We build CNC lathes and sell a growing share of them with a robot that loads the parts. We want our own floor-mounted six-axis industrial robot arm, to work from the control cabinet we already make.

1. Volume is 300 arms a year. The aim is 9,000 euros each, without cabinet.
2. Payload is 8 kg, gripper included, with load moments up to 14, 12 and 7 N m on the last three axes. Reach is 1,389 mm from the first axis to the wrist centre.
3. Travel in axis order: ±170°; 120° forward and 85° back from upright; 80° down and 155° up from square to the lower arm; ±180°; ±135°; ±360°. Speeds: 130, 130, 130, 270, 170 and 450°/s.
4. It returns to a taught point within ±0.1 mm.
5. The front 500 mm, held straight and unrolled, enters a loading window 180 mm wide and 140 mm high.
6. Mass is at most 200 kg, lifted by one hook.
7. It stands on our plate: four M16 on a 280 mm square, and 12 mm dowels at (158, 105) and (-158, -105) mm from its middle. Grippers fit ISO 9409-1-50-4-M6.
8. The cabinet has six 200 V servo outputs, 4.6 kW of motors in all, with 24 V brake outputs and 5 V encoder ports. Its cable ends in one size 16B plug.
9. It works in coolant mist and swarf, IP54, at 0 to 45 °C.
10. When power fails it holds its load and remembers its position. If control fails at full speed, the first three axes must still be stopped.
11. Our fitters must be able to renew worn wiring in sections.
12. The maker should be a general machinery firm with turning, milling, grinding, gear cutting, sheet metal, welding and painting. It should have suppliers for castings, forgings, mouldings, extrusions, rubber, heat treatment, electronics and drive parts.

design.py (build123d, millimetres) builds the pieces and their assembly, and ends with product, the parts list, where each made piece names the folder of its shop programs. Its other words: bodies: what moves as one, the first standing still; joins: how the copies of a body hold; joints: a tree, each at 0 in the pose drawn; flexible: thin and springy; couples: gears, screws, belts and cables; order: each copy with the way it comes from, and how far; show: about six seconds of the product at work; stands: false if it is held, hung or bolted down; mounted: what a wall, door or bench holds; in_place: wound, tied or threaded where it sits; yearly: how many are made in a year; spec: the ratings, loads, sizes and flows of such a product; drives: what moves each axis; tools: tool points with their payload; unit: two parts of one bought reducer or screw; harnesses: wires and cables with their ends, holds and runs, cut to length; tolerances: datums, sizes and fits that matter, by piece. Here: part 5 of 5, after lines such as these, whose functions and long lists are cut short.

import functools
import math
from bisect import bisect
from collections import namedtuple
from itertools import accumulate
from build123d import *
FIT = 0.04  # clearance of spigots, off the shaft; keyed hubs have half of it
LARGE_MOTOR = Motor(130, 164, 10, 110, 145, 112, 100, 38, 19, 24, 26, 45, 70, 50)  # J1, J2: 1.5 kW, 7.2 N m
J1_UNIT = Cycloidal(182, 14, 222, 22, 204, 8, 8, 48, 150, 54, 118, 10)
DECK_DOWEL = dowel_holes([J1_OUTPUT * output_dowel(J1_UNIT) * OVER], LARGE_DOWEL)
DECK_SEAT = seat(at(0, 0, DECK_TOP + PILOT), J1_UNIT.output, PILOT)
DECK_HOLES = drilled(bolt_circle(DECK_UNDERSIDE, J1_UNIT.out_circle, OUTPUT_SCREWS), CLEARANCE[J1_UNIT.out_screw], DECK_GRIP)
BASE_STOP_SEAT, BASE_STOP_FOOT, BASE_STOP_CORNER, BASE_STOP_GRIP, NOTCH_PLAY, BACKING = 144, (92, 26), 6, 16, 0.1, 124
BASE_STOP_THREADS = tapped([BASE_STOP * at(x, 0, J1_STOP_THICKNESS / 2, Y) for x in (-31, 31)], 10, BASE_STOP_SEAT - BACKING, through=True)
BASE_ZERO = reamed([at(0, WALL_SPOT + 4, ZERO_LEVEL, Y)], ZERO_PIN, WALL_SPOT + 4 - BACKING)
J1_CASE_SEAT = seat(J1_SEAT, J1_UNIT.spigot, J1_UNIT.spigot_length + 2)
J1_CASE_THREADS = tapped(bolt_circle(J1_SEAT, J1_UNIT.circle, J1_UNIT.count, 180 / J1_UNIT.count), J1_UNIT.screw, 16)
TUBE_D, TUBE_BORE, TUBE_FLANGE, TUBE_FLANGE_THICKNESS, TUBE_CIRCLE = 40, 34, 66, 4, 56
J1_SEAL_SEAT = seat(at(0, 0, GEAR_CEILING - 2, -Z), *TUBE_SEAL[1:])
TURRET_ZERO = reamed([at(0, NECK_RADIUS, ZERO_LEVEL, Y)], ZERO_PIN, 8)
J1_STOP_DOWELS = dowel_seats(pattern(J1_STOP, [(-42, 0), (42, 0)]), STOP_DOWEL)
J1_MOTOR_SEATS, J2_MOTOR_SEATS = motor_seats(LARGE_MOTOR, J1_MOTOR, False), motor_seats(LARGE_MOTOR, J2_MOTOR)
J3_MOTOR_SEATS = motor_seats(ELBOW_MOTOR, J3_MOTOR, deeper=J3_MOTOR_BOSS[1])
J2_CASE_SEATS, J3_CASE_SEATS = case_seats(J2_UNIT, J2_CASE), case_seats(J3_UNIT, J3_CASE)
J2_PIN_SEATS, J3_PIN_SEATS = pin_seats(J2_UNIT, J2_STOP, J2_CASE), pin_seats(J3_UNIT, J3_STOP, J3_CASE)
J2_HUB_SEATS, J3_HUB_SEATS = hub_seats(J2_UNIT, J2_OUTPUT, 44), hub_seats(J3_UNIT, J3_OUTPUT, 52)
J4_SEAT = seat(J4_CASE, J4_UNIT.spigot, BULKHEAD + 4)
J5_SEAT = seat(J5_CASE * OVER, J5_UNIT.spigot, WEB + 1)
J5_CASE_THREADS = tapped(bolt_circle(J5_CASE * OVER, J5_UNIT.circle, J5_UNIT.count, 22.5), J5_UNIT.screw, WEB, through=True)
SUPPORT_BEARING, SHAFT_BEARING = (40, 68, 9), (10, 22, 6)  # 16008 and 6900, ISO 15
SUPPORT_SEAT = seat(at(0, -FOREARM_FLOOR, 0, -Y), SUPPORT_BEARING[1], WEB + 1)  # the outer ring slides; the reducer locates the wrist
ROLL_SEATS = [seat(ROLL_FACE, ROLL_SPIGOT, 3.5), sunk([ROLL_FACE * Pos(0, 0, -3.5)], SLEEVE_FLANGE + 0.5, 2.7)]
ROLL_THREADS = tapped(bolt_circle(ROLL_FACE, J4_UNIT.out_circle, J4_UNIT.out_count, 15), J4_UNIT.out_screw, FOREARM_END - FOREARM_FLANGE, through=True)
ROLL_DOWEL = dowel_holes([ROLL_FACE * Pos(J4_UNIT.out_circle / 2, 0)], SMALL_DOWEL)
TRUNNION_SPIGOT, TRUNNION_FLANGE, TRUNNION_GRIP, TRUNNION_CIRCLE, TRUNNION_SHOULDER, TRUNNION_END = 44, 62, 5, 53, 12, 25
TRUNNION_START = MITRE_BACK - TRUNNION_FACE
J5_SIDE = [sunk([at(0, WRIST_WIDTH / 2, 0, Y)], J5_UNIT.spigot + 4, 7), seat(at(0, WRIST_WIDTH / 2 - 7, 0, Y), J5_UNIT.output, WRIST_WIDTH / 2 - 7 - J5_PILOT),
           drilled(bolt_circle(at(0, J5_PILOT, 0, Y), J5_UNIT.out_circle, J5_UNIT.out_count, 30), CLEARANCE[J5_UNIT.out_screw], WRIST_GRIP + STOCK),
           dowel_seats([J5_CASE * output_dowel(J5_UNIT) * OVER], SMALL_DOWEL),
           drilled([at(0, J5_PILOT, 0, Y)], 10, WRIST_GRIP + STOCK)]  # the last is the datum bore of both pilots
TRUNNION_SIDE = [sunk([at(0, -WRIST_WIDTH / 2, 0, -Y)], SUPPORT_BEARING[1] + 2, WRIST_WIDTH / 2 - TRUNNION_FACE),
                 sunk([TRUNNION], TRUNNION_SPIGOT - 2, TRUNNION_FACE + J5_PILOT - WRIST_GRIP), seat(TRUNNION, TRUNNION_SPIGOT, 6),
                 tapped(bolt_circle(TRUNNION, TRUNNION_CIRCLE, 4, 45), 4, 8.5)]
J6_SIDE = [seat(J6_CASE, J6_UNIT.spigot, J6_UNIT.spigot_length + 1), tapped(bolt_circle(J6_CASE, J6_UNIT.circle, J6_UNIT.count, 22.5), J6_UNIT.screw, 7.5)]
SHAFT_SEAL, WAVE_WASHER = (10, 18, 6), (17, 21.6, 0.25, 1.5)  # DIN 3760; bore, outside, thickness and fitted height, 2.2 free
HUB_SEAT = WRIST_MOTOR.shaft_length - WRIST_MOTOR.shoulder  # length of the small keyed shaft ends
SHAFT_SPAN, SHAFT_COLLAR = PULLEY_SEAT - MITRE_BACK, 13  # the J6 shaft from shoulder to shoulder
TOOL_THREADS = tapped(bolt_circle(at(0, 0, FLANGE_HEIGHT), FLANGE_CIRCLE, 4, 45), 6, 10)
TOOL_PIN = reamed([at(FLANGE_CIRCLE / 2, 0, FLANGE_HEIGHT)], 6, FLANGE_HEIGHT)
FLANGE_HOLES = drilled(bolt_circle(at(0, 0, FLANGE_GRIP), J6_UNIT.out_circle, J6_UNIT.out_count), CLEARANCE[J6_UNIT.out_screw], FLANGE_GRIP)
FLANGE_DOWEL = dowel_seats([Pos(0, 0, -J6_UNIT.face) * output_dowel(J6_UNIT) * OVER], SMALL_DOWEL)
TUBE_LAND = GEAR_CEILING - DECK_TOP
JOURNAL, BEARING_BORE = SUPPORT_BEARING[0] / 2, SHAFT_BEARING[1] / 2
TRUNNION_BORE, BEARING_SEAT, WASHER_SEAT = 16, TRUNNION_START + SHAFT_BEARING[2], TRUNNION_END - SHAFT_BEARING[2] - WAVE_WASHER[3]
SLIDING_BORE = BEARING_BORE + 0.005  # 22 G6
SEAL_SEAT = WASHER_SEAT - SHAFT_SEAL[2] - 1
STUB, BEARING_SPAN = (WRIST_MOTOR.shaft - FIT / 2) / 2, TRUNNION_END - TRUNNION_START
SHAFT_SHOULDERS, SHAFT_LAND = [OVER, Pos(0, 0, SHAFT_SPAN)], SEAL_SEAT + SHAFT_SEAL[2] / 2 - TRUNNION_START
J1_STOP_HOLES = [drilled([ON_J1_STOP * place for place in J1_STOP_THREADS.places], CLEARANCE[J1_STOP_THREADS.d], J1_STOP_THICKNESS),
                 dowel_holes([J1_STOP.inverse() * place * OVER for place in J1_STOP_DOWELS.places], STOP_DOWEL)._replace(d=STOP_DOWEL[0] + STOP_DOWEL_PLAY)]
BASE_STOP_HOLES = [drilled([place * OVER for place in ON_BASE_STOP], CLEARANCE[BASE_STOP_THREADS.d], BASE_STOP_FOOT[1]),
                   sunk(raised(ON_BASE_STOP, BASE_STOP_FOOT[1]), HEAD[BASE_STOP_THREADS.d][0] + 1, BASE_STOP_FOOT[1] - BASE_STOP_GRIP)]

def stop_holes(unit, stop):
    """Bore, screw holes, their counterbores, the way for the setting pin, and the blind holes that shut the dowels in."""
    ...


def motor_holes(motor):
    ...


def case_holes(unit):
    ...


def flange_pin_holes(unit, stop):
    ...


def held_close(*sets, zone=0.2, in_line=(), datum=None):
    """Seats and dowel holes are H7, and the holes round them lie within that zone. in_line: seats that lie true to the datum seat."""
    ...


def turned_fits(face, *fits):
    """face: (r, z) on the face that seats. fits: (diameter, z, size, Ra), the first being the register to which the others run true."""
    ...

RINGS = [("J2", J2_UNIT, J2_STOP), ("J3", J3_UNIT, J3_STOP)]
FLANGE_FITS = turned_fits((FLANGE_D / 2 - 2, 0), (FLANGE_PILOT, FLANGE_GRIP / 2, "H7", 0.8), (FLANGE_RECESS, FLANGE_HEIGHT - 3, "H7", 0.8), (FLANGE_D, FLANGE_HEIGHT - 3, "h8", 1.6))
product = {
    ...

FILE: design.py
    "tolerances": {
        "Base": held_close(DECK_SEAT, DECK_HOLES, DECK_DOWEL, BASE_ZERO, BASE_STOP_THREADS),
        "Turret": held_close(J1_CASE_SEAT, J1_CASE_THREADS, J1_MOTOR_SEATS[1], J1_SEAL_SEAT, J2_CASE_SEATS[1], *J2_PIN_SEATS, *J2_MOTOR_SEATS[:3], J1_STOP_DOWELS, TURRET_ZERO,
                             in_line=[J1_MOTOR_SEATS[0], J2_CASE_SEATS[0]], datum=J1_CASE_SEAT),
        "Lower arm": held_close(*(seats[k] for seats in (J2_HUB_SEATS, J3_HUB_SEATS) for k in (0, 1, 3, 5))),
        "Elbow housing": held_close(*J3_CASE_SEATS, *J3_PIN_SEATS, *J3_MOTOR_SEATS[:3], J4_SEAT, datum=J3_CASE_SEATS[0]),
        "Forearm": held_close(J5_SEAT, J5_CASE_THREADS, ROLL_SEATS[0], ROLL_THREADS, ROLL_DOWEL, in_line=[SUPPORT_SEAT], datum=J5_SEAT),
        "Wrist body": held_close(*J5_SIDE[1:4], in_line=[TRUNNION_SIDE[2], J6_SIDE[0]], datum=J5_SIDE[1]),
        "Trunnion": turned_fits((TRUNNION_FLANGE / 2 - 2, 0), *((TRUNNION_SPIGOT - FIT, z, "h6", 0.8) for z in (TRUNNION_START + 1, -0.5)),
                                (SUPPORT_BEARING[0], TRUNNION_SHOULDER + 4, "js6", 0.8), (2 * BEARING_BORE, BEARING_SEAT - 3, "H6", 0.8),
                                (2 * SLIDING_BORE, TRUNNION_END - 3, "H6", 0.8), (SHAFT_SEAL[1], SEAL_SEAT + 3, "H8", 1.6)),
        "J6 shaft": turned_fits((SHAFT_COLLAR / 2 - 0.7, BEARING_SPAN), (SHAFT_BEARING[0], SHAFT_LAND, "js5", 0.4),
                                *((2 * STUB, z, "h7", 0.8) for z in (-HUB_SEAT / 2, SHAFT_SPAN + HUB_SEAT / 2))),
        "Cable tube": turned_fits((TUBE_FLANGE / 2 - 2, 0), (TUBE_D - FIT, TUBE_LAND, "h6", 0.4)),
        "Tool flange": {**FLANGE_FITS, "features": FLANGE_FITS["features"] + held_close(FLANGE_HOLES, FLANGE_DOWEL, TOOL_THREADS, TOOL_PIN)["features"]},
        "J1 stop": held_close(*J1_STOP_HOLES), "Base stop": held_close(BASE_STOP_HOLES[0]._replace(depth=BASE_STOP_GRIP)),
        **{f"{joint} stop": held_close(*stop_holes(unit, stop)[::4]) for joint, unit, stop in RINGS},
        **{f"{joint} reducer case": held_close(case_holes(unit), *flange_pin_holes(unit, stop), zone=0.25) for joint, unit, stop in RINGS},
        "J1 reducer case": held_close(case_holes(J1_UNIT), zone=0.3), "Large motor": held_close(motor_holes(LARGE_MOTOR)),
    },
    "stands": False,
    "mounted": ["Base-1"],  # by the user's four M16 bolts and two dowels
    "spec": {"grams": 180000, "volts": 200, "watts": 4600, "ip": 54, "celsius": [0, 45], "mates": [["Tool flange-1", "PCD 50"]]},
}
